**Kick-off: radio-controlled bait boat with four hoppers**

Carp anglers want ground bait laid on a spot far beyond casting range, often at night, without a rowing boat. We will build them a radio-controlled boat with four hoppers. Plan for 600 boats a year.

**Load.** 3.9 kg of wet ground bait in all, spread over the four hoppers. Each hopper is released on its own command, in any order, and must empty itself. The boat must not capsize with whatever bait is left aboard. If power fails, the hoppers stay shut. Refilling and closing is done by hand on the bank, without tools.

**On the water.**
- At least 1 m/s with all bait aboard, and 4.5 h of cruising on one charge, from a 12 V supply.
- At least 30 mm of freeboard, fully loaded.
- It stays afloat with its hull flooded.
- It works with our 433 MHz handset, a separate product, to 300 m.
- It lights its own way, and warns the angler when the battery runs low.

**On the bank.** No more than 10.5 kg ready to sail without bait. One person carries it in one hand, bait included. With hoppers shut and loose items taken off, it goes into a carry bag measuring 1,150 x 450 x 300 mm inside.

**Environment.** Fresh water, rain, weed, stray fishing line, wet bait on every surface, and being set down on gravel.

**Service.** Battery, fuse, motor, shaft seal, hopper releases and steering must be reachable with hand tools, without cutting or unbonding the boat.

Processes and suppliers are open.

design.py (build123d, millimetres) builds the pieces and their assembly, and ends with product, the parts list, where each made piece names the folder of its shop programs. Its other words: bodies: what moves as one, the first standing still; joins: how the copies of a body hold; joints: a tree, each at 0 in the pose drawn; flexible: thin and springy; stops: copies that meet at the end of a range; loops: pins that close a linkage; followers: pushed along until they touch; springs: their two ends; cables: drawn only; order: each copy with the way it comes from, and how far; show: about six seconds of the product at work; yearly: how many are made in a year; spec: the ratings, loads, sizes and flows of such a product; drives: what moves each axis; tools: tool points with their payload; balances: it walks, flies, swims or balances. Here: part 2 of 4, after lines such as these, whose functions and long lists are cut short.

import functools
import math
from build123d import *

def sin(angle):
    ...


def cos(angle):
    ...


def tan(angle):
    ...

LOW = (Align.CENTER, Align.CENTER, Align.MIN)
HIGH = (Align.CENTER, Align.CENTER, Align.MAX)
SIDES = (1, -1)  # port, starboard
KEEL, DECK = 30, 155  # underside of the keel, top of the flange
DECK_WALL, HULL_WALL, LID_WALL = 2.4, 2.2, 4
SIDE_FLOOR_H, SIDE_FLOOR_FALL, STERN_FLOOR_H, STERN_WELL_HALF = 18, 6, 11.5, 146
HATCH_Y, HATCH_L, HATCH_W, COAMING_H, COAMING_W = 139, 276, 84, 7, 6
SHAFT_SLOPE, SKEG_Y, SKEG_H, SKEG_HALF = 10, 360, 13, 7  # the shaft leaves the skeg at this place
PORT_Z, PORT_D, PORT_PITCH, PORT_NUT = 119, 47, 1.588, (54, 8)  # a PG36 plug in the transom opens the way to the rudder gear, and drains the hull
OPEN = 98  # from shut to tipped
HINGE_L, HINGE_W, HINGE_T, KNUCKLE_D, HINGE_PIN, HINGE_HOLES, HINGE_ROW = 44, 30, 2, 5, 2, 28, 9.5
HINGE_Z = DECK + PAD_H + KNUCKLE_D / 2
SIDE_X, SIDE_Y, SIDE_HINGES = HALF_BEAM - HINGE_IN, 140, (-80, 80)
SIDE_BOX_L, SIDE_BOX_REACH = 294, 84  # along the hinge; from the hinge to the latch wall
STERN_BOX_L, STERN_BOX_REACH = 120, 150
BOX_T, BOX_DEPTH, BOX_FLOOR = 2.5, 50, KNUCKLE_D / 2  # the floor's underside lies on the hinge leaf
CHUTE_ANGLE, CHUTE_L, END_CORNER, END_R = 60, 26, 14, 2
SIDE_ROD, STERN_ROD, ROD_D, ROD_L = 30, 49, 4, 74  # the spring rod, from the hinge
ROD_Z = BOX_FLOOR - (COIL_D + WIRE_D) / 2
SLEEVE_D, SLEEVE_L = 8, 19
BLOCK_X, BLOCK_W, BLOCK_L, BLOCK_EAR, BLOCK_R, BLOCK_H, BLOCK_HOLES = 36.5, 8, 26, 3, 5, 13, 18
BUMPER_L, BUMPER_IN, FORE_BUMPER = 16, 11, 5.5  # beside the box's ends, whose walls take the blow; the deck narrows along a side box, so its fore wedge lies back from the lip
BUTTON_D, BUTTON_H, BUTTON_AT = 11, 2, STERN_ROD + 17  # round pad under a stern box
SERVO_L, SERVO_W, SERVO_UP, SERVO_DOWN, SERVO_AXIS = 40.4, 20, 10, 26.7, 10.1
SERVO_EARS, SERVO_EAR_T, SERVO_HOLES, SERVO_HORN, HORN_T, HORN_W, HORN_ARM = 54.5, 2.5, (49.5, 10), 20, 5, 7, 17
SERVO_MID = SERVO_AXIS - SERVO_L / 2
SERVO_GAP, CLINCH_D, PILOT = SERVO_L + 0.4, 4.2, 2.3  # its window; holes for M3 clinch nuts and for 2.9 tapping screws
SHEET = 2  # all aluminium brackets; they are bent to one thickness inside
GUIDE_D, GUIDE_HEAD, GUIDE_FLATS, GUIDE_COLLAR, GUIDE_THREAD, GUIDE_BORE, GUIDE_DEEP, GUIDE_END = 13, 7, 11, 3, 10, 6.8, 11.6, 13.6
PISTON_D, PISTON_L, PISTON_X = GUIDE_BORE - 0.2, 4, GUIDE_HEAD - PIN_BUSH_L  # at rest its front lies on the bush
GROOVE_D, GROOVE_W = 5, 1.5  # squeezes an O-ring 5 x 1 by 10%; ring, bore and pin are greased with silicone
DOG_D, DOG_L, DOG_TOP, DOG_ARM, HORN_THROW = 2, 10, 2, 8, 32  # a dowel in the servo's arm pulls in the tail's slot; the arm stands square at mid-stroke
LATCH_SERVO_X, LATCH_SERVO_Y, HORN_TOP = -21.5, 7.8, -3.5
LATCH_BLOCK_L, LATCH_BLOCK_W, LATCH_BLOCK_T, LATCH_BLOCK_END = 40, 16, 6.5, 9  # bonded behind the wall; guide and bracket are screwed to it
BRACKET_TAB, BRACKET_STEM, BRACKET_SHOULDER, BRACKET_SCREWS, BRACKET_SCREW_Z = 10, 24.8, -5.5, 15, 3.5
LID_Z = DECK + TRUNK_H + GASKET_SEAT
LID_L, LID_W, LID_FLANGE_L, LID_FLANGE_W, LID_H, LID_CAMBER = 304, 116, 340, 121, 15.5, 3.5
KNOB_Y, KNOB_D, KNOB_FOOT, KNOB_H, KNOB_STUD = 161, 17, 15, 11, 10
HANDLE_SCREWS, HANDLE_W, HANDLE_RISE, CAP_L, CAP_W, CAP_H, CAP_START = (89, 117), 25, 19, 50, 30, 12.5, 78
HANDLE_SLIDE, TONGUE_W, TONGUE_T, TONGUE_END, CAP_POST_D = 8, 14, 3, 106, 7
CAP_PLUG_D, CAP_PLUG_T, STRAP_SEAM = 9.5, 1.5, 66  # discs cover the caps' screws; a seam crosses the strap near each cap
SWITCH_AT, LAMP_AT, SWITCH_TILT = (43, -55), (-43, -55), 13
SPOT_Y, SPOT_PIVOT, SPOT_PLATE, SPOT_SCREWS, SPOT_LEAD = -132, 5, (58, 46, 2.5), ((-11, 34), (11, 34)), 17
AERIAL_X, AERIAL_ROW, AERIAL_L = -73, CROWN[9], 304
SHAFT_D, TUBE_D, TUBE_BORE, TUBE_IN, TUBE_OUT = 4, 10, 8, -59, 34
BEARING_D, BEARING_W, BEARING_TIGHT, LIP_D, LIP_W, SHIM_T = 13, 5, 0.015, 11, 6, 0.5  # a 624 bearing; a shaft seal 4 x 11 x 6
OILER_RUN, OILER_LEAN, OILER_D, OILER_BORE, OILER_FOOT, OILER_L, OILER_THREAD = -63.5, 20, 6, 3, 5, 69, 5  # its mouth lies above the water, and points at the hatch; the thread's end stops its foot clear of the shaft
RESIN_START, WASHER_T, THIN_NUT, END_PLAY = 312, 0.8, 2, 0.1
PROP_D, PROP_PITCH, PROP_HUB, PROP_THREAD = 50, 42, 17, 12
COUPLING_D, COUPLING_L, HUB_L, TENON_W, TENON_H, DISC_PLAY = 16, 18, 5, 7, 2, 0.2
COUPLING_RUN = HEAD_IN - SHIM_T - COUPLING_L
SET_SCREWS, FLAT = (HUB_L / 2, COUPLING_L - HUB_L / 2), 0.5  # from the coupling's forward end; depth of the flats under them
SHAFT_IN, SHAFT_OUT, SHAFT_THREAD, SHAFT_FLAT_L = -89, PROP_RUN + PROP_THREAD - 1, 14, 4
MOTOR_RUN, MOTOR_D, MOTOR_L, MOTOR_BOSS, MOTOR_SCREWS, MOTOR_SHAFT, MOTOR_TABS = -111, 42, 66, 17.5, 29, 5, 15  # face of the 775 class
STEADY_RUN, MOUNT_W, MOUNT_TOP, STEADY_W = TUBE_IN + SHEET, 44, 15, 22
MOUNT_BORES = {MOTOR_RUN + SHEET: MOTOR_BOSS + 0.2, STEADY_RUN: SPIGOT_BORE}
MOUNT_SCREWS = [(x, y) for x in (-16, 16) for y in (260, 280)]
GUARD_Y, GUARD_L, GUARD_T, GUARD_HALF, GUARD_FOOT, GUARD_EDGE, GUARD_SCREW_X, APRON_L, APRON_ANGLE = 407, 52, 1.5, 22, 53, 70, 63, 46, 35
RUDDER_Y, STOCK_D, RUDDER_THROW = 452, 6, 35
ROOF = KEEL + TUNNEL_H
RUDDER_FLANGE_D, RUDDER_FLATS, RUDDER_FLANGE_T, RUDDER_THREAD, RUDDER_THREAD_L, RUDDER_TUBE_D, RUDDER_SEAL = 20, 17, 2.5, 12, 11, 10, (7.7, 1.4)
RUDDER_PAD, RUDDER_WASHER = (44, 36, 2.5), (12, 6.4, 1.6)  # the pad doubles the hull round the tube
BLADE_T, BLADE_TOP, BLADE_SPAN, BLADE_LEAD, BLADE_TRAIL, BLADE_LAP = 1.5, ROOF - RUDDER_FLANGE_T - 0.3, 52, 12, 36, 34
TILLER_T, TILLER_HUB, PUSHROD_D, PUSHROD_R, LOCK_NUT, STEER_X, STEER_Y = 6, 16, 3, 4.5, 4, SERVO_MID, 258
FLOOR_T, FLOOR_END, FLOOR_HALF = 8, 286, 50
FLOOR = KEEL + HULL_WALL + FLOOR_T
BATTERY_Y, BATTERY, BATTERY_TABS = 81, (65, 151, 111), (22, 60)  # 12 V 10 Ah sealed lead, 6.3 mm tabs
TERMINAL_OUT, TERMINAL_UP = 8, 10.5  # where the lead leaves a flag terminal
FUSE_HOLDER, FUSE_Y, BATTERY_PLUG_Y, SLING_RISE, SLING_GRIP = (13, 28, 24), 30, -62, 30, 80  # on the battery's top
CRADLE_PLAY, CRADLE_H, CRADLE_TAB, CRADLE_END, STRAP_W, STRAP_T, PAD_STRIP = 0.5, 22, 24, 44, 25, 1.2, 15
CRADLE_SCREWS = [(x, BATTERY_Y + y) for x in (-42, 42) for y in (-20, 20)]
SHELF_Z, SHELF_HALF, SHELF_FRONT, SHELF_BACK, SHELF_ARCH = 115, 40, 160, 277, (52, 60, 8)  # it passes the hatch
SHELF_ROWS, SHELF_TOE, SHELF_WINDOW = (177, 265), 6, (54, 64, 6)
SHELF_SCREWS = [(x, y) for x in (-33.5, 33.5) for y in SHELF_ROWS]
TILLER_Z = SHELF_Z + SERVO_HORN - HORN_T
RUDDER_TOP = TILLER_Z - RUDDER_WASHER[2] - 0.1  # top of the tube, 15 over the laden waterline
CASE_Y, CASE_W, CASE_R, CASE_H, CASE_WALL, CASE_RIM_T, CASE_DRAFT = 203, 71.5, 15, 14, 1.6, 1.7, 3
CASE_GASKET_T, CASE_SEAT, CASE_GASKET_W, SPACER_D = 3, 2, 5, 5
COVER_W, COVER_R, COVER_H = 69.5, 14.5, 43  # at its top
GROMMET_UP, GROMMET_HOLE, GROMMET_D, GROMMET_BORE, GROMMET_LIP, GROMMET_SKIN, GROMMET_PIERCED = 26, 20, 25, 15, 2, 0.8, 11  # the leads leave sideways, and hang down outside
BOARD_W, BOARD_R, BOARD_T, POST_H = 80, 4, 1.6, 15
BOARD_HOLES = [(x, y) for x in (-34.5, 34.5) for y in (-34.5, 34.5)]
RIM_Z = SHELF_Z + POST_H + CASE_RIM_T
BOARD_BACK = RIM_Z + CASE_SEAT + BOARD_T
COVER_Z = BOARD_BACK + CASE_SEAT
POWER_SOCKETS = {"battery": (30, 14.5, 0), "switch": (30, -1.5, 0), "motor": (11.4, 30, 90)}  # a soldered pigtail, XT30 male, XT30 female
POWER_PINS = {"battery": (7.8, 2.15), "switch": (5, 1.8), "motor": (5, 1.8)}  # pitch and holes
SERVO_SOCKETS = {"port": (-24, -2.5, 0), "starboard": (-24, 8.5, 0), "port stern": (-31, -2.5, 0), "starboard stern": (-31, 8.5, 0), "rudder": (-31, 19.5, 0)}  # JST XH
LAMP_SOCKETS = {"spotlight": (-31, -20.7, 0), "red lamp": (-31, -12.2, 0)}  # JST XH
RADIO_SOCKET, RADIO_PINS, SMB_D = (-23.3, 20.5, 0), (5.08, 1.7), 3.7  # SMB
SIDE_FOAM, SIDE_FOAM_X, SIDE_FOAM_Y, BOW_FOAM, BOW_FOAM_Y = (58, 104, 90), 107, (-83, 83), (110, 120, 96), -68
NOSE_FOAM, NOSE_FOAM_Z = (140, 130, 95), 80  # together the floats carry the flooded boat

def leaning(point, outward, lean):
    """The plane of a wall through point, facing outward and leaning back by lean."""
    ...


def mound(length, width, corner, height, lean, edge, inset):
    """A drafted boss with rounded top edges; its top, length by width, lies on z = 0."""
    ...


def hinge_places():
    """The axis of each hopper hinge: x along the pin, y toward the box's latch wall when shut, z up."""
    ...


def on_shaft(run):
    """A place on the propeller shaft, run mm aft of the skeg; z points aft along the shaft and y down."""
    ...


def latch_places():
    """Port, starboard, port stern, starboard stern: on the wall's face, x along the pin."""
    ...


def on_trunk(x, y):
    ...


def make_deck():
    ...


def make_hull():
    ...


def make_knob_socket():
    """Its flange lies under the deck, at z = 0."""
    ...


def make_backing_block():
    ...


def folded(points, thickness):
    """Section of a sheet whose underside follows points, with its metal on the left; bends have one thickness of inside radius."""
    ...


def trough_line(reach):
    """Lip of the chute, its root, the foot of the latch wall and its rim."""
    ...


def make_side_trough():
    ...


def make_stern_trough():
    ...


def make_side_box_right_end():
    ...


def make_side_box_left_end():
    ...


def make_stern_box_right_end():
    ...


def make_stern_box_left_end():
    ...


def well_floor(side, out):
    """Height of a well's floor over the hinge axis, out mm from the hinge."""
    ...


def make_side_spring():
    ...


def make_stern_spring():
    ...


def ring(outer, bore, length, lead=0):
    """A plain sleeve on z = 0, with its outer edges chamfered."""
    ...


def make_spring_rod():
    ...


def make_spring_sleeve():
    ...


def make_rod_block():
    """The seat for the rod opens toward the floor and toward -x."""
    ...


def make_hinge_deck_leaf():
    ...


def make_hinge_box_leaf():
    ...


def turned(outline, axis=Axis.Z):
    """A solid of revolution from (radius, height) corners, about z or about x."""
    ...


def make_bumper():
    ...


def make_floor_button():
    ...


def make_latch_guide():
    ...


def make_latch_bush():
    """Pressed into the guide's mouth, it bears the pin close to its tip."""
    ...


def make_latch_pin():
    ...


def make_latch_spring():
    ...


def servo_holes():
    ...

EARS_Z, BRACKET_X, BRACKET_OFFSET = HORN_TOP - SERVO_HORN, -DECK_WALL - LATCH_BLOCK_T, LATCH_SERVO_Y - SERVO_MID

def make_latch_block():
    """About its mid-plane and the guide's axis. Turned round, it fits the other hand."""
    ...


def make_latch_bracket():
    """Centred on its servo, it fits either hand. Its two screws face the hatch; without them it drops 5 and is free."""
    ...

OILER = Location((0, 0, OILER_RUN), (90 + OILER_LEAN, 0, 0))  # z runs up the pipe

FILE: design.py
def make_propeller_shaft():
    r = SHAFT_D / 2
    with BuildPart() as shaft:  # M4 at the aft end
        add(turned([(0, SHAFT_IN), (r - 0.4, SHAFT_IN), (r, SHAFT_IN + 0.4), (r, SHAFT_OUT - 0.5), (r - 0.5, SHAFT_OUT), (0, SHAFT_OUT)]))
        with Locations((0, FLAT - r, COUPLING_RUN + SET_SCREWS[1])):
            Box(SHAFT_D, r, SHAFT_FLAT_L, align=(Align.CENTER, Align.MAX, Align.CENTER), mode=Mode.SUBTRACT)
    return shaft.part


def mount_line():
    """Outer face of the motor mount in y and z: top of the motor plate, its foot, the foot of the steady, its top."""
    at = lambda run, up: (on_shaft(run) * Pos(0, -up, 0)).position
    foot = lambda run: (at(run, 0).Y - (at(run, 0).Z - FLOOR) * tan(SHAFT_SLOPE), FLOOR)
    return [tuple(at(MOTOR_RUN, MOUNT_TOP))[1:], foot(MOTOR_RUN), foot(STEADY_RUN), tuple(at(STEADY_RUN, STEADY_W / 2))[1:]]


def make_motor_mount():
    line = mount_line()
    with BuildPart() as mount:
        with BuildSketch(Plane.YZ):
            add(folded(line, SHEET))
        extrude(amount=MOUNT_W / 2, both=True)
        with Locations(*[(s * (STEADY_W + MOUNT_W) / 2, line[2][0] - 3 * SHEET, FLOOR) for s in SIDES]):
            Box(MOUNT_W, 30, 100, align=(Align.CENTER, Align.MIN, Align.CENTER), mode=Mode.SUBTRACT)
        for run, d in MOUNT_BORES.items():
            with Locations(on_shaft(run)):
                Hole(d / 2, SHEET)
        with Locations(on_shaft(MOTOR_RUN + SHEET)):
            with GridLocations(MOTOR_SCREWS, 0, 2, 1):
                Hole(4.5 / 2, SHEET)
        with Locations(*[(x, y, FLOOR + SHEET) for x, y in MOUNT_SCREWS]):
            Hole(3.4 / 2, SHEET)
    return mount.part


GUARD_LINE = [(-GUARD_EDGE, KEEL - GUARD_T), (-GUARD_FOOT, KEEL - GUARD_T), (-GUARD_HALF, 0), (GUARD_HALF, 0), (GUARD_FOOT, KEEL - GUARD_T), (GUARD_EDGE, KEEL - GUARD_T)]
GUARD_SLOT, GUARD_BAR, GUARD_SLOT_L, APRON_W = 7, 10, 40, 36


def make_weed_guard():
    """A slotted cage under the propeller, with an apron that leads weed past it. y = 0 is its middle."""
    front = -GUARD_L / 2 - 3
    leg = Vector(GUARD_LINE[4]) - Vector(GUARD_LINE[3])
    lean = math.degrees(math.atan2(leg.Y, leg.X))
    with BuildPart() as guard:
        with BuildSketch(Plane.XZ):
            add(folded(GUARD_LINE, GUARD_T))
        extrude(amount=GUARD_L / 2, both=True)
        with BuildSketch(Plane.YZ):
            add(folded([(front - APRON_L * cos(APRON_ANGLE), APRON_L * sin(APRON_ANGLE)), (front, 0), (0, 0)], GUARD_T))
        extrude(amount=APRON_W / 2, both=True)
        legs = [Location((s * (GUARD_HALF + GUARD_FOOT) / 2, 0, leg.Y / 2), (0, -s * lean, 0)) for s in SIDES]
        apron = Location((0, front, 0), (-APRON_ANGLE, 0, 0)) * Pos(0, -APRON_L / 2, 0)
        for place, length in [(Pos(0, 0, 0), GUARD_SLOT_L), *[(p, GUARD_SLOT_L) for p in legs], (apron, APRON_L - 12)]:
            with BuildSketch(Plane(place)):
                with GridLocations(GUARD_BAR, 0, 3, 1):
                    SlotOverall(length, GUARD_SLOT, rotation=90)
            extrude(amount=2 * GUARD_T, both=True, mode=Mode.SUBTRACT)
        with GridLocations(2 * GUARD_SCREW_X, HINGE_HOLES, 2, 2):
            Hole(3.6 / 2)
    return guard.part


# ======== Steering. z is the rudder's axis, and heights are the boat's.
def make_rudder_tube():
    flange, thread, tube, bore, seal = RUDDER_FLANGE_D / 2, RUDDER_THREAD / 2, RUDDER_TUBE_D / 2, STOCK_D / 2 + 0.025, RUDDER_SEAL[0] / 2
    low, run = ROOF - RUDDER_FLANGE_T, ROOF + RUDDER_THREAD_L
    with BuildPart() as rudder_tube:  # M12x1
        add(turned([(bore, low), (flange, low), (flange, ROOF), (thread - 0.7, ROOF), (thread - 0.7, ROOF + 2), (thread, ROOF + 2), (thread, run - 1), (tube, run),
                    (tube, RUDDER_TOP), (seal, RUDDER_TOP), (seal, RUDDER_TOP - RUDDER_SEAL[1]), (bore, RUDDER_TOP - RUDDER_SEAL[1])]))
        with Locations((0, 0, low)):  # flats for a spanner
            Box(RUDDER_FLATS, RUDDER_FLANGE_D, RUDDER_TOP, align=LOW, mode=Mode.INTERSECT)
    return rudder_tube.part


def make_rudder_pad():
    with BuildPart() as pad:
        with BuildSketch():
            RectangleRounded(*RUDDER_PAD[:2], 6)
            Circle(RUDDER_THREAD / 2 + 0.2, mode=Mode.SUBTRACT)
        extrude(amount=RUDDER_PAD[2])
    return pad.part


STOCK_LOW, STOCK_TOP = BLADE_TOP - BLADE_LAP, TILLER_Z + TILLER_T + 2


def make_rudder_stock():
    with BuildPart() as stock:
        with Locations((0, 0, STOCK_LOW)):
            add(ring(STOCK_D, 0, STOCK_TOP - STOCK_LOW, 0.4))
        with Locations((0, STOCK_D / 2 - FLAT, TILLER_Z + TILLER_T / 2)):  # the tiller's screw faces the plug in the transom
            Box(STOCK_D, STOCK_D, TILLER_T, align=(Align.CENTER, Align.MIN, Align.CENTER), mode=Mode.SUBTRACT)
    return stock.part


def make_rudder_blade():
    """Lies flat: x aft of the stock, y up from its top edge. The stock, fully round, is welded into its slot."""
    with BuildPart() as blade:
        with BuildSketch() as outline:
            Polygon((-BLADE_LEAD, 0), (3 - BLADE_LEAD, -BLADE_SPAN), (BLADE_TRAIL - 6, -BLADE_SPAN), (BLADE_TRAIL, 0), align=None)
            fillet(outline.vertices().group_by(Axis.Y)[0], 8)
            fillet(outline.vertices().group_by(Axis.Y)[-1], 3)
            Rectangle(STOCK_D + 0.1, 2 * BLADE_LAP, mode=Mode.SUBTRACT)
        extrude(amount=BLADE_T)
    return blade.part


def tiller_outline():
    with BuildSketch() as outline:
        with BuildLine():
            lean = math.degrees(math.asin((TILLER_HUB / 2 - 4) / HORN_ARM))
            hub = CenterArc((0, 0), TILLER_HUB / 2, -90 - lean, 180 + 2 * lean)
            tip = CenterArc((-HORN_ARM, 0), 4, 90 + lean, 180 - 2 * lean)
            Line(hub @ 1, tip @ 0)
            Line(tip @ 1, hub @ 0)
        make_face()
    return outline.sketch


def make_tiller():
    with BuildPart() as tiller:
        with BuildSketch():
            add(tiller_outline())
            Circle(STOCK_D / 2 + 0.025, mode=Mode.SUBTRACT)
            with Locations((-HORN_ARM, 0)):
                Circle(PUSHROD_D / 2 + 0.05, mode=Mode.SUBTRACT)
        extrude(amount=TILLER_T)
        with Locations(Location((0, TILLER_HUB / 2, TILLER_T / 2), (-90, 0, 0))):
            Hole(1.5, TILLER_HUB / 2)  # M3
    return tiller.part


PUSHROD_L, PUSHROD_THREAD = math.hypot(STEER_X, RUDDER_Y - STEER_Y), LOCK_NUT + 3  # M3 at both ends, for lock nuts
PUSHROD_ENDS = [PUSHROD_R + eye + LOCK_NUT + 2 for eye in (HORN_T, TILLER_T)]


def make_pushrod():
    with BuildPart() as rod:
        with BuildLine() as wire:
            FilletPolyline((0, 0, PUSHROD_ENDS[0]), (0, 0, 0), (0, PUSHROD_L, 0), (0, PUSHROD_L, PUSHROD_ENDS[1]), radius=PUSHROD_R)
        with BuildSketch(Plane.XY.offset(PUSHROD_ENDS[0])):
            Circle(PUSHROD_D / 2)
        sweep(path=wire.wire())
    return rod.part


# ======== Equipment
def floor_outline():
    with BuildSketch() as outline:
        RectangleRounded(2 * FLOOR_HALF, FLOOR_END, 6, align=(Align.CENTER, Align.MIN))
        with Locations((0, BATTERY_Y)):  # the strap passes through this window
            RectangleRounded(BATTERY[0] + 8, STRAP_W + 6, 4, mode=Mode.SUBTRACT)
        with Locations((0, BATTERY_Y - 50), (0, BATTERY_Y + 52)):
            RectangleRounded(BATTERY[0] - 5, 38, 6, mode=Mode.SUBTRACT)
        with Locations((0, CASE_Y)):
            RectangleRounded(SHELF_ARCH[0] - 2, 72, 8, mode=Mode.SUBTRACT)
    return outline.sketch


FLOOR_SCREWS = CRADLE_SCREWS + MOUNT_SCREWS + SHELF_SCREWS


def make_floor_plate():
    with BuildPart() as floor:
        with BuildSketch():
            add(floor_outline())
            with Locations(*FLOOR_SCREWS):
                Circle(PILOT / 2, mode=Mode.SUBTRACT)
        extrude(amount=FLOOR_T)
    return floor.part


CRADLE_HALF = [size / 2 + CRADLE_PLAY + SHEET for size in (BATTERY[0], BATTERY[1] + 2 * STRAP_T)]  # over the upturned tabs
CRADLE_TABS, CRADLE_RISE = (-52, 52), 2  # along the sides; the battery stands on two pads, clear of the bends, and its sling runs between them


def cradle_base():
    with BuildSketch() as base:
        Rectangle(2 * CRADLE_HALF[0] - 6 * SHEET, 2 * CRADLE_HALF[1] - 6 * SHEET)
        Rectangle(BATTERY[0], STRAP_W + 4)
        with GridLocations(0, 2 * (CRADLE_SCREWS[1][1] - BATTERY_Y), 1, 2):
            RectangleRounded(2 * CRADLE_SCREWS[-1][0] + 12, 13, 3)
        with Locations(*[(x, y - BATTERY_Y) for x, y in CRADLE_SCREWS]):
            Circle(3.4 / 2, mode=Mode.SUBTRACT)
    return base.sketch


def make_battery_cradle():
    with BuildPart() as cradle:
        with BuildSketch():
            add(cradle_base())
        extrude(amount=SHEET)
        for plane, half, width in [*[(Plane.XZ.offset(y), CRADLE_HALF[0], CRADLE_TAB) for y in CRADLE_TABS], (Plane.YZ, CRADLE_HALF[1], CRADLE_END)]:
            with BuildSketch(plane):
                add(folded([(-half, CRADLE_H), (-half, 0), (half, 0), (half, CRADLE_H)], SHEET))
            extrude(amount=width / 2, both=True)
    return cradle.part


def make_battery_pad():
    with BuildPart() as pad:
        with BuildSketch():
            RectangleRounded(PAD_STRIP, BATTERY[1] - 7, 4)
        extrude(amount=CRADLE_RISE)
    return pad.part


SHELF_LINE = [(SHELF_ROWS[1] - SHELF_TOE, FLOOR), (SHELF_BACK, FLOOR), (SHELF_BACK, SHELF_Z), (SHELF_FRONT, SHELF_Z), (SHELF_FRONT, FLOOR), (SHELF_ROWS[0] + SHELF_TOE, FLOOR)]
STEER_SERVO = Location((STEER_X, STEER_Y, SHELF_Z), (0, 0, 180))
SHELF_NUTS = [(STEER_X - x, STEER_Y + y) for x, y in servo_holes()] + [(x, CASE_Y + y) for x, y in BOARD_HOLES]


def shelf_cuts():
    """Openings in the shelf's top: holes for clinch nuts, four that let a driver reach the feet, and the servo's slot.
    This opens into a wider window, through which the servo is lowered with its lead before it slides aft."""
    with BuildSketch() as cuts:
        with Locations((0, STEER_Y + SERVO_W / 2 + 0.3)):
            Rectangle(SERVO_GAP, STEER_Y - CASE_Y, align=(Align.CENTER, Align.MAX))
        with Locations(*SHELF_NUTS):
            Circle(CLINCH_D / 2)
        with Locations(*SHELF_SCREWS):
            Circle(6.5 / 2)
        with Locations((0, CASE_Y)):
            RectangleRounded(*SHELF_WINDOW)
    return cuts.sketch


def make_shelf():
    """A bridge over motor and coupling, with its feet turned in."""
    with BuildPart() as shelf:
        with BuildSketch(Plane.YZ):
            add(folded(SHELF_LINE, SHEET))
        extrude(amount=SHELF_HALF, both=True)
        with BuildSketch(Plane.XY.offset(SHELF_Z)):
            add(shelf_cuts())
        extrude(amount=-SHEET, mode=Mode.SUBTRACT)
        with BuildSketch(Plane.XZ):
            with Locations((0, FLOOR)):
                RectangleRounded(SHELF_ARCH[0], 2 * SHELF_ARCH[1], SHELF_ARCH[2])
        extrude(amount=-SHELF_BACK, mode=Mode.SUBTRACT)
        with Locations(*[(x, y, FLOOR + SHEET) for x, y in SHELF_SCREWS]):
            Hole(3.4 / 2, SHEET)
    return shelf.part


def case_form(inset):
    with BuildPart() as form:
        with Locations(Rot(180, 0, 0)):
            add(mound(CASE_W, CASE_W, CASE_R, CASE_H + 2, CASE_DRAFT, 3, inset))
    return form.part


def board_outline(hole=0):
    """Board, gaskets and the rims of case and cover share it."""
    with BuildSketch() as outline:
        RectangleRounded(BOARD_W, BOARD_W, BOARD_R)
        if hole:
            with Locations(*BOARD_HOLES):
                Circle(hole / 2, mode=Mode.SUBTRACT)
    return outline.sketch


def make_control_case():
    with BuildPart() as case:
        add(case_form(0))
        split(bisect_by=Plane.XY.offset(CASE_H - 1), keep=Keep.BOTTOM)
        with BuildSketch(Plane.XY.offset(CASE_H)):
            add(board_outline(3.4))
        extrude(amount=-CASE_RIM_T)
        add(case_form(CASE_WALL), mode=Mode.SUBTRACT)
    return case.part


def cover_form(inset):
    return Pos(0, 0, COVER_H) * mound(COVER_W, COVER_W, COVER_R, COVER_H + 2, CASE_DRAFT, 3, inset)


def grommet_places():
    """On the cover's port and starboard walls; z points out."""
    return [Location(leaning((s * (COVER_W / 2 + (COVER_H - GROMMET_UP) * tan(CASE_DRAFT)), 0, GROMMET_UP), (s, 0, 0), CASE_DRAFT)) for s in SIDES]


def make_control_cover():
    with BuildPart() as cover:
        add(cover_form(0))
        split(bisect_by=Plane.XY.offset(1), keep=Keep.TOP)
        with BuildSketch():
            add(board_outline(3.4))
        extrude(amount=CASE_RIM_T)
        add(cover_form(CASE_WALL), mode=Mode.SUBTRACT)
        with Locations(*grommet_places()):
            Hole(GROMMET_HOLE / 2, 2 * CASE_WALL)
    return cover.part


def make_case_gasket():
    with BuildPart() as gasket:
        with BuildSketch():
            add(board_outline(SPACER_D))
            RectangleRounded(BOARD_W - 2 * CASE_GASKET_W, BOARD_W - 2 * CASE_GASKET_W, CASE_R + 0.5, mode=Mode.SUBTRACT)
        extrude(amount=CASE_GASKET_T)
    return gasket.part


def make_control_board():
    with BuildPart() as board:
        with BuildSketch():
            add(board_outline(3.2))
            for name, (x, y, turn) in POWER_SOCKETS.items():
                with Locations(Location((x, y), turn)):
                    with GridLocations(0, POWER_PINS[name][0], 1, 2):
                        Circle(POWER_PINS[name][1] / 2, mode=Mode.SUBTRACT)
            with Locations(RADIO_SOCKET[:2]):
                with GridLocations(RADIO_PINS[0], RADIO_PINS[0], 2, 2):
                    Circle(RADIO_PINS[1] / 2, mode=Mode.SUBTRACT)
        extrude(amount=BOARD_T)
    return board.part


def block(size):
    with BuildPart() as piece:
        Box(*size, align=LOW)
    return piece.part


def make_side_float():
    return block(SIDE_FOAM)


def make_nose_float():
    return block(NOSE_FOAM)


def make_bow_float():
    return block(BOW_FOAM)


# ======== Bought units
def make_servo_case():
    """Ears' underside on z = 0, output on z, the long end toward -x."""
    with BuildPart() as case:
        with BuildSketch(Plane.XY.offset(-SERVO_DOWN)):
            with Locations((SERVO_MID, 0)):
                RectangleRounded(SERVO_L, SERVO_W, 1)
        extrude(amount=SERVO_DOWN + SERVO_UP)
        with BuildSketch():
            with Locations((SERVO_MID, 0)):
                RectangleRounded(SERVO_EARS, SERVO_W, 1.6)
            with Locations(*servo_holes()):
                Circle(1.8, mode=Mode.SUBTRACT)
        extrude(amount=SERVO_EAR_T)
        with Locations((0, 0, SERVO_UP)):
            Cylinder(6.5, 1.6, align=LOW)
        with Locations((0, 0, SERVO_UP + 1.6)):
            Hole(3, 4)
    return case.part


def make_servo_horn():
    """The output shaft with its single arm along x and its screw. The inner hole is reamed for a dowel, which is set in retaining compound."""
    with BuildPart() as horn:
        add(turned([(0, SERVO_UP - 2.3), (2.95, SERVO_UP - 2.3), (2.95, SERVO_UP + 1.7), (4.5, SERVO_UP + 1.7), (4.5, SERVO_HORN), (2.7, SERVO_HORN), (2.4, SERVO_HORN + 1.4), (0, SERVO_HORN + 1.4)]))
        with BuildSketch(Plane.XY.offset(SERVO_HORN - HORN_T)):
            with Locations((HORN_ARM / 2, 0)):
                SlotCenterToCenter(HORN_ARM, HORN_W)
            for arm, d in ((DOG_ARM, DOG_D + 0.03), (HORN_ARM, PUSHROD_D + 0.1)):
                with Locations((arm, 0)):
                    Circle(d / 2, mode=Mode.SUBTRACT)
        extrude(amount=HORN_T)
    return horn.part


def make_motor():
    with BuildPart() as motor:
        Cylinder(MOTOR_D / 2, MOTOR_L, align=HIGH)
        fillet(motor.edges().filter_by(GeomType.CIRCLE), 1.5)
        Cylinder(MOTOR_BOSS / 2, 4.5, align=LOW)
        with Locations((0, 0, -MOTOR_L)):
            Cylinder(7.5, 4, align=HIGH)
            with GridLocations(2 * MOTOR_TABS, 0, 2, 1):
                Box(0.6, 4.8, 7, align=HIGH)
        with Locations((0, 0, 12 - MOTOR_L)):  # cooling windows
            with PolarLocations(MOTOR_D / 2, 4, 45):
                Box(4, 10, 6, mode=Mode.SUBTRACT)
        with Locations((0, 0, 4.5)):
            Hole(MOTOR_SHAFT / 2 + 0.02, 30)
        with GridLocations(MOTOR_SCREWS, 0, 2, 1):
            Cylinder(2, 5, align=HIGH, mode=Mode.SUBTRACT)
    return motor.part


def make_motor_shaft():
    with BuildPart() as shaft:
        with Locations((0, 0, -25.4)):
            add(ring(MOTOR_SHAFT, 0, 42.4, 0.4))
        with Locations((0, FLAT - MOTOR_SHAFT / 2, 7)):
            Box(MOTOR_SHAFT, 2, 12, align=(Align.CENTER, Align.MAX, Align.MIN), mode=Mode.SUBTRACT)
    return shaft.part


def coupling_hub(bore, aft):
    """One hub of the Oldham coupling, in the coupling's frame. The tenons of the two stand square to each other."""
    with BuildPart() as hub:
        with Locations(Location((0, 0, aft * COUPLING_L), (aft * 180, 0, aft * 90))):
            add(ring(COUPLING_D, 0, HUB_L, 0.3))
            Box(TENON_W, COUPLING_D, HUB_L + TENON_H, align=LOW)
        Cylinder(COUPLING_D / 2, COUPLING_L, align=LOW, mode=Mode.INTERSECT)
        Hole(bore / 2 + 0.01)
        with Locations(Location((0, 0, SET_SCREWS[aft]), (90, 0, 0))):
            Cylinder(1.5, COUPLING_D, align=LOW, mode=Mode.SUBTRACT)
    return hub.part


def make_coupling():
    return coupling_hub(SHAFT_D, 1)


def make_coupling_motor_hub():
    return coupling_hub(MOTOR_SHAFT, 0)


def make_coupling_disc():
    with BuildPart() as disc:
        with Locations((0, 0, HUB_L + DISC_PLAY)):
            add(ring(COUPLING_D, 6, COUPLING_L - 2 * (HUB_L + DISC_PLAY)))
        for aft in (0, 1):
            with Locations(Location((0, 0, aft * COUPLING_L), (aft * 180, 0, aft * 90))):
                Box(TENON_W, COUPLING_D + 1, HUB_L + TENON_H + DISC_PLAY, align=LOW, mode=Mode.SUBTRACT)
    return disc.part


def make_bearing_inner_ring():
    return ring(6.9, SHAFT_D, BEARING_W)


def make_bearing_outer_ring():
    """With its balls and seals."""
    return ring(BEARING_D, 7.4, BEARING_W, 0.3)


def make_shaft_seal():
    """Free sizes; its sprung lip faces the grease, along z."""
    case, lip = LIP_D / 2 + 0.1, SHAFT_D / 2 - 0.1
    return turned([(lip + 0.5, 0), (case, 0), (case, LIP_W - 0.5), (case - 0.3, LIP_W), (case - 1.1, LIP_W), (case - 1.1, 1.2), (lip + 1.4, 1.2), (lip + 1.4, LIP_W - 1), (lip + 0.6, LIP_W - 1),
                   (lip, LIP_W - 1.8), (lip + 0.5, LIP_W - 3.5)])


def make_oiler_cap():
    """Free sizes; z = 0 is the pipe's mouth."""
    bore = OILER_D / 2 - 0.1
    return turned([(bore, -10), (bore + 1.2, -10), (bore + 1.2, 0.6), (bore + 0.4, 1.4), (0, 1.4), (0, 0), (bore, 0)])


def make_transom_plug():
    """PG36, hollow, with a groove for its O-ring under the head and a slot for a coin."""
    thread = PORT_D / 2
    with BuildPart() as plug:
        add(turned([(0, 1), (thread - 3, 1), (thread - 3, -12), (thread - 1, -12), (thread, -11), (thread, 0), (thread + 0.5, 0), (thread + 0.5, 1.6), (thread + 3, 1.6), (thread + 3, 0), (thread + 4, 0),
                    (thread + 4, 4), (thread + 3, 5), (0, 5)]))
        with Locations((0, 0, 5)):
            Box(24, 3, 5, mode=Mode.SUBTRACT)
    return plug.part


def make_propeller():
    """Left-handed, so that running ahead tightens it on its thread."""
    with BuildPart() as blade:
        for r, chord, thick in ((3.5, 11, 2.2), (9, 16, 1.9), (15, 20, 1.5), (20, 18.5, 1.2), (23.3, 11.5, 1), (PROP_D / 2 - 0.1, 3, 0.7)):
            with BuildSketch(Plane.YZ.offset(r)):
                with Locations((0, PROP_HUB / 2)):
                    SlotOverall(chord, thick, rotation=-math.degrees(math.atan(PROP_PITCH / (2 * math.pi * r))))
        loft()
    with BuildPart() as propeller:
        add(turned([(0, 0), (4.5, 0), (5, 2), (5, PROP_HUB - 2), (4, PROP_HUB + 1), (2, PROP_HUB + 4), (0, PROP_HUB + 5)]))
        with PolarLocations(0, 3):
            add(blade.part)
        Cylinder(SHAFT_D / 2, PROP_THREAD, align=LOW, mode=Mode.SUBTRACT)
    return propeller.part


def make_battery():
    with BuildPart() as battery:
        with BuildSketch():
            RectangleRounded(*BATTERY[:2], 3)
        extrude(amount=BATTERY[2])
        with Locations(*[(s * BATTERY_TABS[0], BATTERY_TABS[1], BATTERY[2]) for s in SIDES]):
            Box(0.8, 6.3, 8, align=LOW)
    return battery.part


def make_battery_terminal():
    """Insulated flag receptacle, as it grips its tab; z = 0 is the battery's top."""
    with BuildPart() as flag:
        Box(4.4, 9.4, TERMINAL_UP, align=LOW)
        with Locations(Location((0, TERMINAL_OUT, TERMINAL_UP), (90, 0, 0))):
            Cylinder(2.4, TERMINAL_OUT + 4.7, align=LOW)
        Box(0.74, 6.24, 8.2, align=LOW, mode=Mode.SUBTRACT)
    return flag.part


def make_fuse_holder():
    """In-line holder for a blade fuse, under its cap; the leads leave along y."""
    width, length, high = FUSE_HOLDER
    with BuildPart() as holder:
        with BuildSketch():
            RectangleRounded(width, length, 3)
        extrude(amount=high - 10)
        with BuildSketch(Plane.XY.offset(high - 10)):
            RectangleRounded(width - 2, length - 4, 2)
        extrude(amount=10)
    return holder.part


def make_battery_sling():
    """Runs under the battery and up its ends, to which it is bonded; its slack is the handle. z = 0 is the battery's underside."""
    half, top = BATTERY[1] / 2, BATTERY[2]
    with BuildPart() as sling:
        with BuildSketch(Plane.YZ):
            inside = Polygon((-half, 0), (half, 0), (half, top), (SLING_GRIP / 2, top + SLING_RISE), (-SLING_GRIP / 2, top + SLING_RISE), (-half, top), align=None)
            offset(amount=STRAP_T)
            add(inside, mode=Mode.SUBTRACT)
        extrude(amount=STRAP_W / 2, both=True)
    return sling.part


def make_cover_grommet():
    """Blind grommet, its skin pierced for the leads; z = 0 is the wall's outer face."""
    rim, groove, bore, skin, back = GROMMET_D / 2, GROMMET_HOLE / 2, GROMMET_BORE / 2, GROMMET_LIP - GROMMET_SKIN, -CASE_WALL - GROMMET_LIP
    return turned([(GROMMET_PIERCED / 2, GROMMET_LIP), (rim - 0.8, GROMMET_LIP), (rim, skin), (rim, 0), (groove, 0), (groove, -CASE_WALL), (rim, -CASE_WALL), (rim, back + 0.8), (rim - 0.8, back),
                   (bore, back), (bore, skin), (GROMMET_PIERCED / 2, skin)])


def make_cable_saddle():
    """Self-adhesive base on z = 0; the leads run through its loop along y."""
    with BuildPart() as saddle:
        with BuildSketch(Plane.XZ):
            with Locations((0, 10)):
                RectangleRounded(15, 20, 3)
                RectangleRounded(12, 17, 1.5, mode=Mode.SUBTRACT)
        extrude(amount=2.5, both=True)
        Box(20, 20, 1.5, align=LOW)
    return saddle.part


BATTERY_Z = SHEET + CRADLE_RISE  # over the floor plate


def make_battery_strap():
    with BuildPart() as strap:
        with BuildSketch(Plane.XZ) as band:
            with Locations((0, -STRAP_T)):
                Rectangle(BATTERY[0] + 2 * STRAP_T, BATTERY_Z + BATTERY[2] + 2 * STRAP_T, align=(Align.CENTER, Align.MIN))
            fillet(band.vertices(), STRAP_T)
            Rectangle(BATTERY[0], BATTERY_Z + BATTERY[2], align=(Align.CENTER, Align.MIN), mode=Mode.SUBTRACT)
        extrude(amount=STRAP_W / 2, both=True)
        with Locations((0, 0, BATTERY_Z + BATTERY[2] + STRAP_T)):  # the lap of hook on loop
            Box(BATTERY[0] - 10, STRAP_W, 2 * STRAP_T, align=LOW)
    return strap.part

def make_handle_strap():
    """Soft PVC over a spring-steel core, as it lies at rest; its slotted tongues lie under the caps."""
    crown = lambda y: HANDLE_RISE - (HANDLE_RISE - CAP_H + 2) * (y / CAP_START) ** 2
    with BuildPart() as strap:
        for f in range(-4, 5):
            with BuildSketch(Plane.XZ.offset(f / 4 * (CAP_START - 0.2))):
                with Locations((0, crown(f / 4 * CAP_START) - 4.5)):
                    RectangleRounded(HANDLE_W - 2 * (f / 4) ** 2, 9, 3.8)
        loft()
        with Locations(*[(0, s * STRAP_SEAM, crown(STRAP_SEAM) - 0.5) for s in SIDES]):
            Box(HANDLE_W, 0.6, 2, align=LOW, mode=Mode.SUBTRACT)
        with BuildSketch():
            with GridLocations(0, CAP_START - 4 + TONGUE_END, 1, 2):
                Rectangle(TONGUE_W, TONGUE_END - CAP_START + 4)
            with GridLocations(0, 2 * HANDLE_SCREWS[0] + HANDLE_SLIDE, 1, 2):
                SlotCenterToCenter(HANDLE_SLIDE, CAP_POST_D + 0.2, rotation=90, mode=Mode.SUBTRACT)
        extrude(amount=TONGUE_T)
    return strap.part


def make_handle_cap():
    """The aft cap, measured from the middle of the handle."""
    with BuildPart() as cap:
        for z, less in ((0, 0), (CAP_H, 1.2)):
            with BuildSketch(Plane.XY.offset(z)):
                with BuildLine():
                    half, end = CAP_W / 2 - less, CAP_START + CAP_L - less
                    side = ThreePointArc((half - 0.5, CAP_START), (half, CAP_START + 18), (half - 4, end - 3))
                    ThreePointArc(side @ 1, (0, end), (4 - half, end - 3))
                    ThreePointArc((4 - half, end - 3), (-half, CAP_START + 18), (0.5 - half, CAP_START))
                    Line((0.5 - half, CAP_START), side @ 0)
                make_face()
        loft(ruled=True)
        fillet(cap.edges().group_by(Axis.Z)[-1], 1)
        with Locations((0, TONGUE_END + 1, 0)):
            Box(TONGUE_W + 0.4, CAP_L, TONGUE_T + 0.3, align=(Align.CENTER, Align.MAX, Align.MIN), mode=Mode.SUBTRACT)
        with Locations((0, HANDLE_SCREWS[0], 0)):
            Cylinder(CAP_POST_D / 2, CAP_H / 2, align=LOW)
        with Locations(*[(0, y, CAP_H - CAP_PLUG_T) for y in HANDLE_SCREWS]):
            Cylinder(CAP_PLUG_D / 2, CAP_PLUG_T, align=LOW, mode=Mode.SUBTRACT)
            CounterSinkHole(4.3 / 2, 8.96 / 2, CAP_H, 90)
    return cap.part


def make_knob():
    with BuildPart() as knob:
        add(turned([(0, -KNOB_STUD), (1.6, -KNOB_STUD), (2, 0.4 - KNOB_STUD), (2, 0), (KNOB_FOOT / 2, 0), (KNOB_FOOT / 2, 4), (KNOB_D / 2, 5), (KNOB_D / 2, KNOB_H - 0.8), (KNOB_D / 2 - 0.8, KNOB_H), (0, KNOB_H)]))
        with Locations((0, 0, 4)):
            with PolarLocations(KNOB_D / 2 + 0.2, 24):
                Cylinder(0.6, KNOB_H, align=LOW, mode=Mode.SUBTRACT)
    return knob.part


def make_spotlight_plate():
    """The head lamp's strap plate, on z = 0; the pivot lies over y = 0."""
    width, length, thick = SPOT_PLATE
    with BuildPart() as plate:
        with BuildSketch():
            with Locations((0, length / 2 + 3.5)):
                RectangleRounded(width, length - 1, 6)
                with GridLocations(width - 10, 0, 2, 1):
                    SlotOverall(30, 3.5, rotation=90, mode=Mode.SUBTRACT)
                with GridLocations(width - 22, 0, 2, 1):
                    SlotOverall(30, 3, rotation=90, mode=Mode.SUBTRACT)
                with GridLocations(width - 4, 0, 2, 1):
                    Rectangle(6, 3, mode=Mode.SUBTRACT)
            with Locations(*SPOT_SCREWS):
                Circle(1.7, mode=Mode.SUBTRACT)
            with Locations((0, SPOT_LEAD)):
                Circle(2, mode=Mode.SUBTRACT)
        extrude(amount=thick)
        with GridLocations(22, 0, 2, 1):
            Box(7.8, 10, thick, align=(Align.CENTER, Align.MIN, Align.MIN))
            Box(7.8, 5, SPOT_PIVOT, align=LOW)
            with Locations(Location((0, 0, SPOT_PIVOT), (0, 90, 0))):
                Cylinder(3.5, 7.8)
        with Locations(Location((0, 0, SPOT_PIVOT), (0, 90, 0))):
            Cylinder(1.5, 36)
    return plate.part


SPOT_AXIS, SPOT_NOSE = 15.5, 61  # of the barrel, from the pivot


def make_spotlight():
    """The lamp, about its pivot; it shines toward -y."""
    with BuildPart() as lamp:
        for y, half, low, high in ((0, 29, 0, 35), (4, 32, -2.5, 38), (13, 33.5, -3, 39.5), (23, 32, -2.5, 38), (30, 28, 0, 34.5), (33, 21, 3, 30)):
            with BuildSketch(Plane.XZ.offset(y)):
                with BuildLine():
                    mid, rise = (low + high) / 2, (high - low) / 2
                    turns = range(0, 360, 15)
                    Spline([(half * math.copysign(abs(cos(t)) ** 0.6, cos(t)), mid + rise * math.copysign(abs(sin(t)) ** 0.6, sin(t))) for t in turns], periodic=True)
                make_face()
        loft()
        with Locations(Location((0, 0, SPOT_AXIS), (90, 0, 0))):
            add(turned([(0, 26), (17.5, 26), (17.5, 35), (14.5, 36), (14.5, 37), (15.8, 38), (15.8, SPOT_NOSE - 6), (14.5, SPOT_NOSE), (12, SPOT_NOSE), (10.8, SPOT_NOSE - 4.6), (11.5, SPOT_NOSE - 5.4), (11.5, SPOT_NOSE - 6), (0, SPOT_NOSE - 6)]))
            with Locations((0, 0, SPOT_NOSE + 4.5)):  # scalloped bezel
                for turn in (0, 60, 120):
                    Cylinder(6, 40, rotation=(90, turn, 0), mode=Mode.SUBTRACT)
        with Locations((0, -17, 36)):
            add(ring(9, 0, 4.8, 0.8))  # button
        Cylinder(3.5, 14, rotation=(0, 90, 0))
        with GridLocations(22, 0, 2, 1):
            Cylinder(4.6, 8, rotation=(0, 90, 0), mode=Mode.SUBTRACT)
        Cylinder(1.52, 36.2, rotation=(0, 90, 0), mode=Mode.SUBTRACT)
    return lamp.part


def make_spotlight_lens():
    with BuildPart() as lens:
        with BuildSketch(Plane.XZ):
            with BuildLine():
                dome = RadiusArc((11.5, 0.6), (0, 5), -17)
                Polyline(dome @ 1, (0, 0), (11.5, 0), dome @ 0)
            make_face()
        revolve(axis=Axis.Z)
    return lens.part


def make_switch():
    """Toggle switch for a 12 mm hole; z = 0 is the top of its case."""
    with BuildPart() as switch:
        Box(28, 17, 20, align=HIGH)
        Cylinder(6, 9, align=LOW)
        with Locations((0, 0, 9)):
            Hole(3.6, 5)
        with Locations((0, 0, -20)):
            with GridLocations(18, 0, 2, 1):
                Box(0.8, 6.3, 8, align=HIGH)
    return switch.part


def make_switch_lever():
    """The lever in its rubber finger, about its pivot."""
    with BuildPart() as lever:
        Sphere(3.55)
        add(turned([(0, 0), (1.8, 0), (1.8, 7), (3.8, 7), (3.3, 12), (3.1, 21), (0, 21)]))
        with Locations((0, 0, 21)):
            Sphere(3.1)
    return lever.part


def make_switch_boot():
    return turned([(6, 0), (9.5, 0), (9.5, 3.5), (8.5, 5), (7.2, 5.5), (7.2, 7.5), (5.6, 9.5), (4.2, 9.5), (4.2, 6), (6, 6)])


def make_switch_plate():
    with BuildPart() as plate:
        with BuildSketch():
            RectangleRounded(35, 16, 1)
            Circle(10.5)
            Circle(6.1, mode=Mode.SUBTRACT)
        extrude(amount=0.6)
    return plate.part


def make_lamp_bezel():
    return turned([(0, -16), (6, -16), (6, 0), (10, 0), (10, 1.5), (8.5, 3.5), (0, 3.5)])


def make_lamp_dome():
    with BuildPart() as dome:
        with BuildSketch(Plane.XZ):
            with BuildLine():
                top = RadiusArc((5.8, 10), (0, 16), -6)
                Polyline(top @ 1, (0, 0), (7.5, 0), (7.2, 6), (6.2, 7), top @ 0)
            make_face()
        revolve(axis=Axis.Z)
    return dome.part


def make_aerial_socket():
    """SMA bulkhead socket, 1/4-36; z = 0 is the deck's face."""
    with BuildPart() as socket:
        add(turned([(0, -15), (2, -15), (2, -DECK_WALL - 2), (3.175, -DECK_WALL - 2), (3.175, 7.5), (0, 7.5)]))
        with BuildSketch(Plane.XY.offset(-DECK_WALL)):
            RegularPolygon(4, 6, major_radius=False)
        extrude(amount=-2)
    return socket.part


def make_aerial():
    grooves = [p for z in range(50, 66, 4) for p in ((6.5, z), (5.9, z + 0.7), (6.5, z + 1.4))]
    return turned([(3.175, 2.2), (5, 2.2), (5, 0), (6.5, 0), (7, 1), (7, 17), (6.2, 18), (6.5, 19), *grooves, (6.5, 83), (6, 84), (6.4, 85), (5.6, AERIAL_L - 68), (3.7, AERIAL_L - 44), (3.4, AERIAL_L - 14),
                   (3, AERIAL_L - 13), (3.4, AERIAL_L - 12), (3.3, AERIAL_L - 1.5), (2, AERIAL_L), (0, AERIAL_L), (0, 8), (3.175, 8)])


SOCKETS = {"XT60": (8.1, 15.5, 15.8, 24), "XT30": (5.2, 10.2, 9.4, 16), "servo": (5.8, 9.9, 7, 10), "lamp": (5.8, 7.4, 7, 10)}  # across, along the pins, height, height with the plug
RADIO_PLUG_TOP = 18


def make_radio_socket():
    with BuildPart() as jack:
        Box(7, 7, 2, align=LOW)
        Cylinder(SMB_D / 2, 7.5, align=LOW)
    return jack.part


def make_radio_plug():
    grip = (SMB_D - 0.015) / 2  # its spring fingers
    return turned([(grip, 2), (3.15, 2), (3.15, 12), (1.8, 13), (1.8, RADIO_PLUG_TOP), (0, RADIO_PLUG_TOP), (0, 7.6), (grip, 7.6)])


def socket(kind):
    across, along, high, _ = SOCKETS[kind]
    with BuildPart() as header:
        Box(across, along, high, align=LOW)
        with Locations((0, 0, 2)):
            Box(across - 1.4, along - 1.4, high, align=LOW, mode=Mode.SUBTRACT)
            with Locations((across / 2, 0)):  # keyway
                Box(2, 2, high, align=LOW, mode=Mode.SUBTRACT)
    return header.part


def plug(kind):
    across, along, high, top = SOCKETS[kind]
    with BuildPart() as housing:
        with Locations((0, 0, 2)):
            Box(across - 1.34, along - 1.34, top - 2, align=LOW)  # 0.06 tight in its header
            with Locations((across / 2 - 1, 0)):
                Box(2, 1.8, high - 2, align=LOW)
        with Locations((0, 0, high)):
            Box(across if kind.startswith("XT") else across - 1.4, along, top - high, align=LOW)
    return housing.part


# ======== Standard parts
def pan_screw(d, length, head, high, point=0.3):
    tip = 0.3 if point > 1 else d / 2 - point
    with BuildPart() as screw:
        add(turned([(0, -length), (tip, -length), (d / 2, point - length), (d / 2, 0), (head / 2, 0), (head / 2, 0.45 * high), (0.42 * head, 0.8 * high), (0.29 * head, high), (0, high)]))
        with Locations((0, 0, high)):
            for turn in (0, 90):
                Box(0.5 * head, 0.13 * head, high, rotation=(0, 0, turn), mode=Mode.SUBTRACT)
    return screw.part


def socket_screw(outline, key, deep):
    with BuildPart() as screw:
        add(turned(outline))
        with BuildSketch():
            RegularPolygon(key / 2, 6, major_radius=False)
        extrude(amount=-deep, mode=Mode.SUBTRACT)
    return screw.part


def countersunk_screw(d, length):
    return socket_screw([(0, -length), (0.4 * d, -length), (d / 2, 0.1 * d - length), (d / 2, -0.62 * d), (1.12 * d, 0), (0, 0)], 0.65 * d, 0.44 * d)


def cap_screw(d, length, head):
    with BuildPart() as screw:
        with Locations((0, 0, d)):
            add(socket_screw([(0, -length - d), (0.38 * d, -length - d), (d / 2, -length - 0.88 * d), (d / 2, -d), (head / 2, -d), (head / 2, -0.1 * d), (0.45 * head, 0), (0, 0)], 0.8 * d, 0.55 * d))
    return screw.part


def set_screw(d, length):
    return socket_screw([(0, -length), (0.38 * d, -length), (d / 2, 0.12 * d - length), (d / 2, 0), (0, 0)], d / 2, d / 2)


def nut(d, across, high, flange=0):
    with BuildPart() as piece:
        with BuildSketch():
            RegularPolygon(across / 2, 6, major_radius=False)
        extrude(amount=high)
        if flange:
            Cylinder(flange / 2, high / 4, align=LOW)
        Hole(d / 2)
    return piece.part


def make_lock_nut():
    with BuildPart() as piece:
        add(nut(3, 5.5, 2.4))
        add(turned([(1.5, 2.4), (2.6, 2.4), (2.6, LOCK_NUT - 0.4), (2.2, LOCK_NUT), (1.5, LOCK_NUT)]))
    return piece.part


def make_clinch_nut():
    return turned([(1.5, -0.9), (CLINCH_D / 2, -0.9), (CLINCH_D / 2, 0), (3.15, 0), (3.15, 1.5), (1.5, 1.5)])


def o_ring(bore, cord):
    with BuildPart() as seal:
        Torus((bore + cord) / 2, cord / 2)
    return seal.part


def standoff(high):
    with BuildPart() as post:  # M3, stud below
        with BuildSketch():
            RegularPolygon(5.5 / 2, 6, major_radius=False)
        extrude(amount=high)
        Cylinder(1.5, 6, align=HIGH)
        with Locations((0, 0, high)):
            Hole(1.5, 6)
    return post.part


# ======== Places
FLIP, ALONG_X = Rot(180, 0, 0), Rot(0, 90, 0)
HOPPERS = ["port", "starboard", "port stern", "starboard stern"]
HOPPER_AXES = [Location((s * SIDE_X, SIDE_Y, HINGE_Z), (0, 0, s * 90)) for s in SIDES] + hinge_places()[4:]
HINGES_OF = [(1, 2), (3, 4), (5,), (6,)]
BOXES = [axis * Rot(OPEN, 0, 0) for axis in HOPPER_AXES]
BOX_LENGTHS = [SIDE_BOX_L] * 2 + [STERN_BOX_L] * 2
RIGHT_ENDS, LEFT_ENDS = ([box * Rot(0, 0, turn) * Location(Plane.YZ.offset(length / 2 - BOX_T)) for box, length in zip(BOXES, BOX_LENGTHS)] for turn in (0, 180))
RODS = [box * Pos(0, rod, ROD_Z) for box, rod in zip(BOXES, (SIDE_ROD, SIDE_ROD, STERN_ROD, STERN_ROD))]
BLOCKS = [rod * Rot(0, 0, 90 - s * 90) * Pos(BLOCK_X, 0, BOX_FLOOR - ROD_Z) * FLIP for rod in RODS for s in SIDES]
BOX_LEAVES = [hinge * Rot(OPEN, 0, 0) for hinge in hinge_places()]
BUMPERS = [box * Location((s * (length / 2 - BUMPER_IN), *trough_line(0)[0]), (180 - CHUTE_ANGLE, 0, 0)) * Pos(0, -back, 0)
           for box, length, backs in zip(BOXES, BOX_LENGTHS, [(0, FORE_BUMPER), (FORE_BUMPER, 0), (0, 0), (0, 0)]) for s, back in zip(SIDES, backs)]
LATCHES, HANDS = latch_places(), (1, -1, 1, -1)
LATCH_SERVOS = [place * Location((LATCH_SERVO_X, -hand * LATCH_SERVO_Y, EARS_Z), (0, 0, hand * 90)) for place, hand in zip(LATCHES, HANDS)]
LATCH_HORNS = [place * Rot(0, 0, -hand * HORN_THROW / 2) for place, hand in zip(LATCH_SERVOS, HANDS)]
BRACKETS = [place * Pos(0, -hand * BRACKET_OFFSET, 0) for place, hand in zip(LATCHES, HANDS)]
LID = Pos(0, HATCH_Y, LID_Z)
HANDLE = LID * Pos(0, 0, LID_H)
CHANNEL = HANDLE * Pos(0, 0, -LID_WALL - WASHER_T - 0.02)  # washers fill the lid's camber at the screws
SPOT = on_trunk(0, SPOT_Y) * Pos(0, 0, SPOT_PIVOT)
SWITCH = on_trunk(*SWITCH_AT) * Pos(0, 0, -DECK_WALL)
SWITCH_PIVOT = SWITCH * Pos(0, 0, 7.6)
OILER_PIPE = on_shaft(0) * OILER * Pos(0, 0, OILER_FOOT)
RUDDER = Pos(0, RUDDER_Y, 0)
ROD_EYES = [(STEER_X - HORN_ARM, STEER_Y), (-HORN_ARM, RUDDER_Y)]
PUSHROD = Location((*ROD_EYES[0], TILLER_Z - PUSHROD_R), (0, 0, math.degrees(math.atan2(STEER_X, RUDDER_Y - STEER_Y))))
BATTERY_FOOT = Pos(0, BATTERY_Y, FLOOR + BATTERY_Z)
BATTERY_TOP = BATTERY_FOOT * Pos(0, 0, BATTERY[2])
BOARD = Location(Plane((0, CASE_Y, BOARD_BACK), x_dir=(0, -1, 0), z_dir=(0, 0, -1)))
PLUGS = {name: BOARD * Location((x, y, 0), (0, 0, turn)) * FLIP for name, (x, y, turn) in {**POWER_SOCKETS, **SERVO_SOCKETS, **LAMP_SOCKETS, "radio": RADIO_SOCKET}.items()}
COVER = Pos(0, CASE_Y, COVER_Z)
GASKETS = [Pos(0, CASE_Y, RIM_Z), COVER * FLIP]  # on the faces to which they are stuck
BATTERY_PLUG = BATTERY_TOP * Location((-BATTERY_TABS[0], BATTERY_PLUG_Y, SOCKETS["XT60"][0] / 2), (-90, 0, -90))  # z runs aft from the end of the board's pigtail
MOTOR_PLUG = PLUGS["motor"] * Pos(0, 0, SOCKETS["XT30"][3]) * FLIP  # here the lead has the male half
FLOATS = [Location((s * SIDE_FOAM_X, SIDE_Y + y, HINGE_Z + well_floor(True, SIDE_X - SIDE_FOAM_X)), (0, s * SIDE_FLOOR_FALL, 0)) * Pos(0, 0, -DECK_WALL - SIDE_FOAM[2])
          for s in SIDES for y in SIDE_FOAM_Y]
SADDLES = [place * Location((-SIDE_FOAM[0] / 2, s * (SIDE_FOAM[1] / 2 - 10), SIDE_FOAM[2] / 2), (0, -90, 0)) for place, s in zip(FLOATS, SIDES)]

if __name__ == "__main__":
    side_trough, stern_trough = make_side_trough(), make_stern_trough()
    side_right, side_left, stern_right, stern_left = make_side_box_right_end(), make_side_box_left_end(), make_stern_box_right_end(), make_stern_box_left_end()
    side_spring, stern_spring, rod, sleeve, rod_block = make_side_spring(), make_stern_spring(), make_spring_rod(), make_spring_sleeve(), make_rod_block()
    deck_leaf, box_leaf, backing, bumper, button = make_hinge_deck_leaf(), make_hinge_box_leaf(), make_backing_block(), make_bumper(), make_floor_button()
    guide, pin_bush, pin, latch_spring, latch_block, bracket = make_latch_guide(), make_latch_bush(), make_latch_pin(), make_latch_spring(), make_latch_block(), make_latch_bracket()
    servo, horn, dog, pin_seal = make_servo_case(), make_servo_horn(), ring(DOG_D, 0, DOG_L, 0.2), o_ring(GROOVE_D, 1)
    knob, knob_socket, cap, side_float, pad = make_knob(), make_knob_socket(), make_handle_cap(), make_side_float(), make_battery_pad()
    cap_plug, case_gasket, spacer, grommet = ring(CAP_PLUG_D + 0.04, 0, CAP_PLUG_T, 0.4), make_case_gasket(), ring(SPACER_D, 3.2, CASE_SEAT), make_cover_grommet()
    post, clinch, terminal, saddle = standoff(POST_H), make_clinch_nut(), make_battery_terminal(), make_cable_saddle()
    sunk_m3x8, sunk_m3x10, sunk_m4, tapping = countersunk_screw(3, 8), countersunk_screw(3, 10), countersunk_screw(4, 25), pan_screw(2.9, 9.5, 5.5, 2.4, 2.3)
    pan_m3x6, pan_m3x8, pan_m3x10, pan_m3x14 = (pan_screw(3, length, 5.6, 2.4) for length in (6, 8, 10, 14))
    cap_m3, cap_m4 = cap_screw(3, 8, 5.5), cap_screw(4, 6, 7)
    nut_m3, nut_m4, lock_nut, grub, washer = nut(3, 5.5, 3.6, 8), nut(4, 7, 4.6, 10), make_lock_nut(), set_screw(3, 6), ring(9, 4.3, WASHER_T)
    sockets, plugs = {kind: socket(kind) for kind in SOCKETS}, {kind: plug(kind) for kind in SOCKETS}
    hinge_holes = [Pos(s * HINGE_HOLES / 2, HINGE_ROW, 0) for s in SIDES]
    block_holes = [Pos(0, s * BLOCK_HOLES / 2, 0) for s in SIDES]
    handle_holes = [Pos(0, s * y, 0) for s in SIDES for y in HANDLE_SCREWS]
    assembly = Compound(children=[
        Location() * make_hull(),  # Hull-1
        Location() * make_deck(),  # Deck-1
        Pos(0, 0, FLOOR - FLOOR_T) * make_floor_plate(),  # Floor plate-1
        Pos(0, BOW_FOAM_Y, FLOOR - FLOOR_T) * make_bow_float(),  # Bow float-1
        Pos(0, BOW_FOAM_Y - (BOW_FOAM[1] + NOSE_FOAM[1]) / 2, NOSE_FOAM_Z) * make_nose_float(),  # Nose float-1
        *[place * side_float for place in FLOATS],  # Side float
        *[place * saddle for place in SADDLES],  # Cable saddle
        *[box * side_trough for box in BOXES[:2]],  # Side trough
        *[box * stern_trough for box in BOXES[2:]],  # Stern trough
        *[place * side_right for place in RIGHT_ENDS[:2]],  # Side box right end
        *[place * side_left for place in LEFT_ENDS[:2]],  # Side box left end
        *[place * stern_right for place in RIGHT_ENDS[2:]],  # Stern box right end
        *[place * stern_left for place in LEFT_ENDS[2:]],  # Stern box left end
        *[box * Pos(0, BUTTON_AT, BOX_FLOOR) * FLIP * button for box in BOXES[2:]],  # Floor button
        *[place * side_spring for place in RODS[:2]],  # Side spring
        *[place * stern_spring for place in RODS[2:]],  # Stern spring
        *[place * ALONG_X * Pos(0, 0, -ROD_L / 2) * rod for place in RODS],  # Spring rod
        *[place * Rot(0, s * 90, 0) * Pos(0, 0, BLOCK_X - BLOCK_W / 2 - SLEEVE_L - 0.2) * sleeve for place in RODS for s in SIDES],  # Spring sleeve
        *[place * rod_block for place in BLOCKS],  # Rod block
        *[place * hole * Pos(0, 0, BLOCK_EAR) * pan_m3x10 for place in BLOCKS for hole in block_holes],  # Block screw
        *[place * hole * Pos(0, 0, -BOX_T) * FLIP * nut_m3 for place in BLOCKS for hole in block_holes],  # Block nut
        *[place * deck_leaf for place in hinge_places()],  # Hinge deck leaf
        *[place * box_leaf for place in BOX_LEAVES],  # Hinge box leaf
        *[place * hole * Pos(0, 0, HINGE_T - KNUCKLE_D / 2) * sunk_m3x8 for place in hinge_places() for hole in hinge_holes],  # Hinge deck screw
        *[place * hole * Pos(0, 0, KNUCKLE_D / 2 - HINGE_T) * FLIP * sunk_m3x10 for place in BOX_LEAVES for hole in hinge_holes],  # Hinge box screw
        *[place * hole * Pos(0, 0, BOX_FLOOR + BOX_T) * nut_m3 for place in BOX_LEAVES for hole in hinge_holes],  # Hinge nut
        *[place * Pos(0, HINGE_ROW, -KNUCKLE_D / 2 - DECK_WALL) * backing for place in hinge_places()],  # Backing block
        *[Location((s * GUARD_SCREW_X, GUARD_Y, KEEL + HULL_WALL), (0, 0, 90)) * FLIP * backing for s in SIDES],  # Backing block
        *[place * bumper for place in BUMPERS],  # Bumper
        *[place * guide for place in LATCHES],  # Latch guide
        *[place * Pos(PISTON_X, 0, 0) * ALONG_X * pin_bush for place in LATCHES],  # Latch bush
        *[place * pin for place in LATCHES],  # Latch pin
        *[place * Pos(PISTON_X - PISTON_L / 2, 0, 0) * ALONG_X * pin_seal for place in LATCHES],  # Latch seal
        *[place * Pos(-GUIDE_DEEP, 0, 0) * ALONG_X * latch_spring for place in LATCHES],  # Latch spring
        *[place * Location((BRACKET_X + LATCH_BLOCK_T / 2, 0, 0), (0, 0, 90 - hand * 90)) * latch_block for place, hand in zip(LATCHES, HANDS)],  # Latch block
        *[place * bracket for place in BRACKETS],  # Latch bracket
        *[place * Location((BRACKET_X - SHEET, s * BRACKET_SCREWS / 2, BRACKET_SCREW_Z), (0, -90, 0)) * cap_m3 for place in BRACKETS for s in SIDES],  # Bracket screw
        *[place * servo for place in [*LATCH_SERVOS, STEER_SERVO]],  # Servo
        *[place * horn for place in [*LATCH_HORNS, STEER_SERVO]],  # Servo horn
        *[place * Pos(DOG_ARM, 0, DOG_TOP - DOG_L - EARS_Z) * dog for place in LATCH_HORNS],  # Latch dog
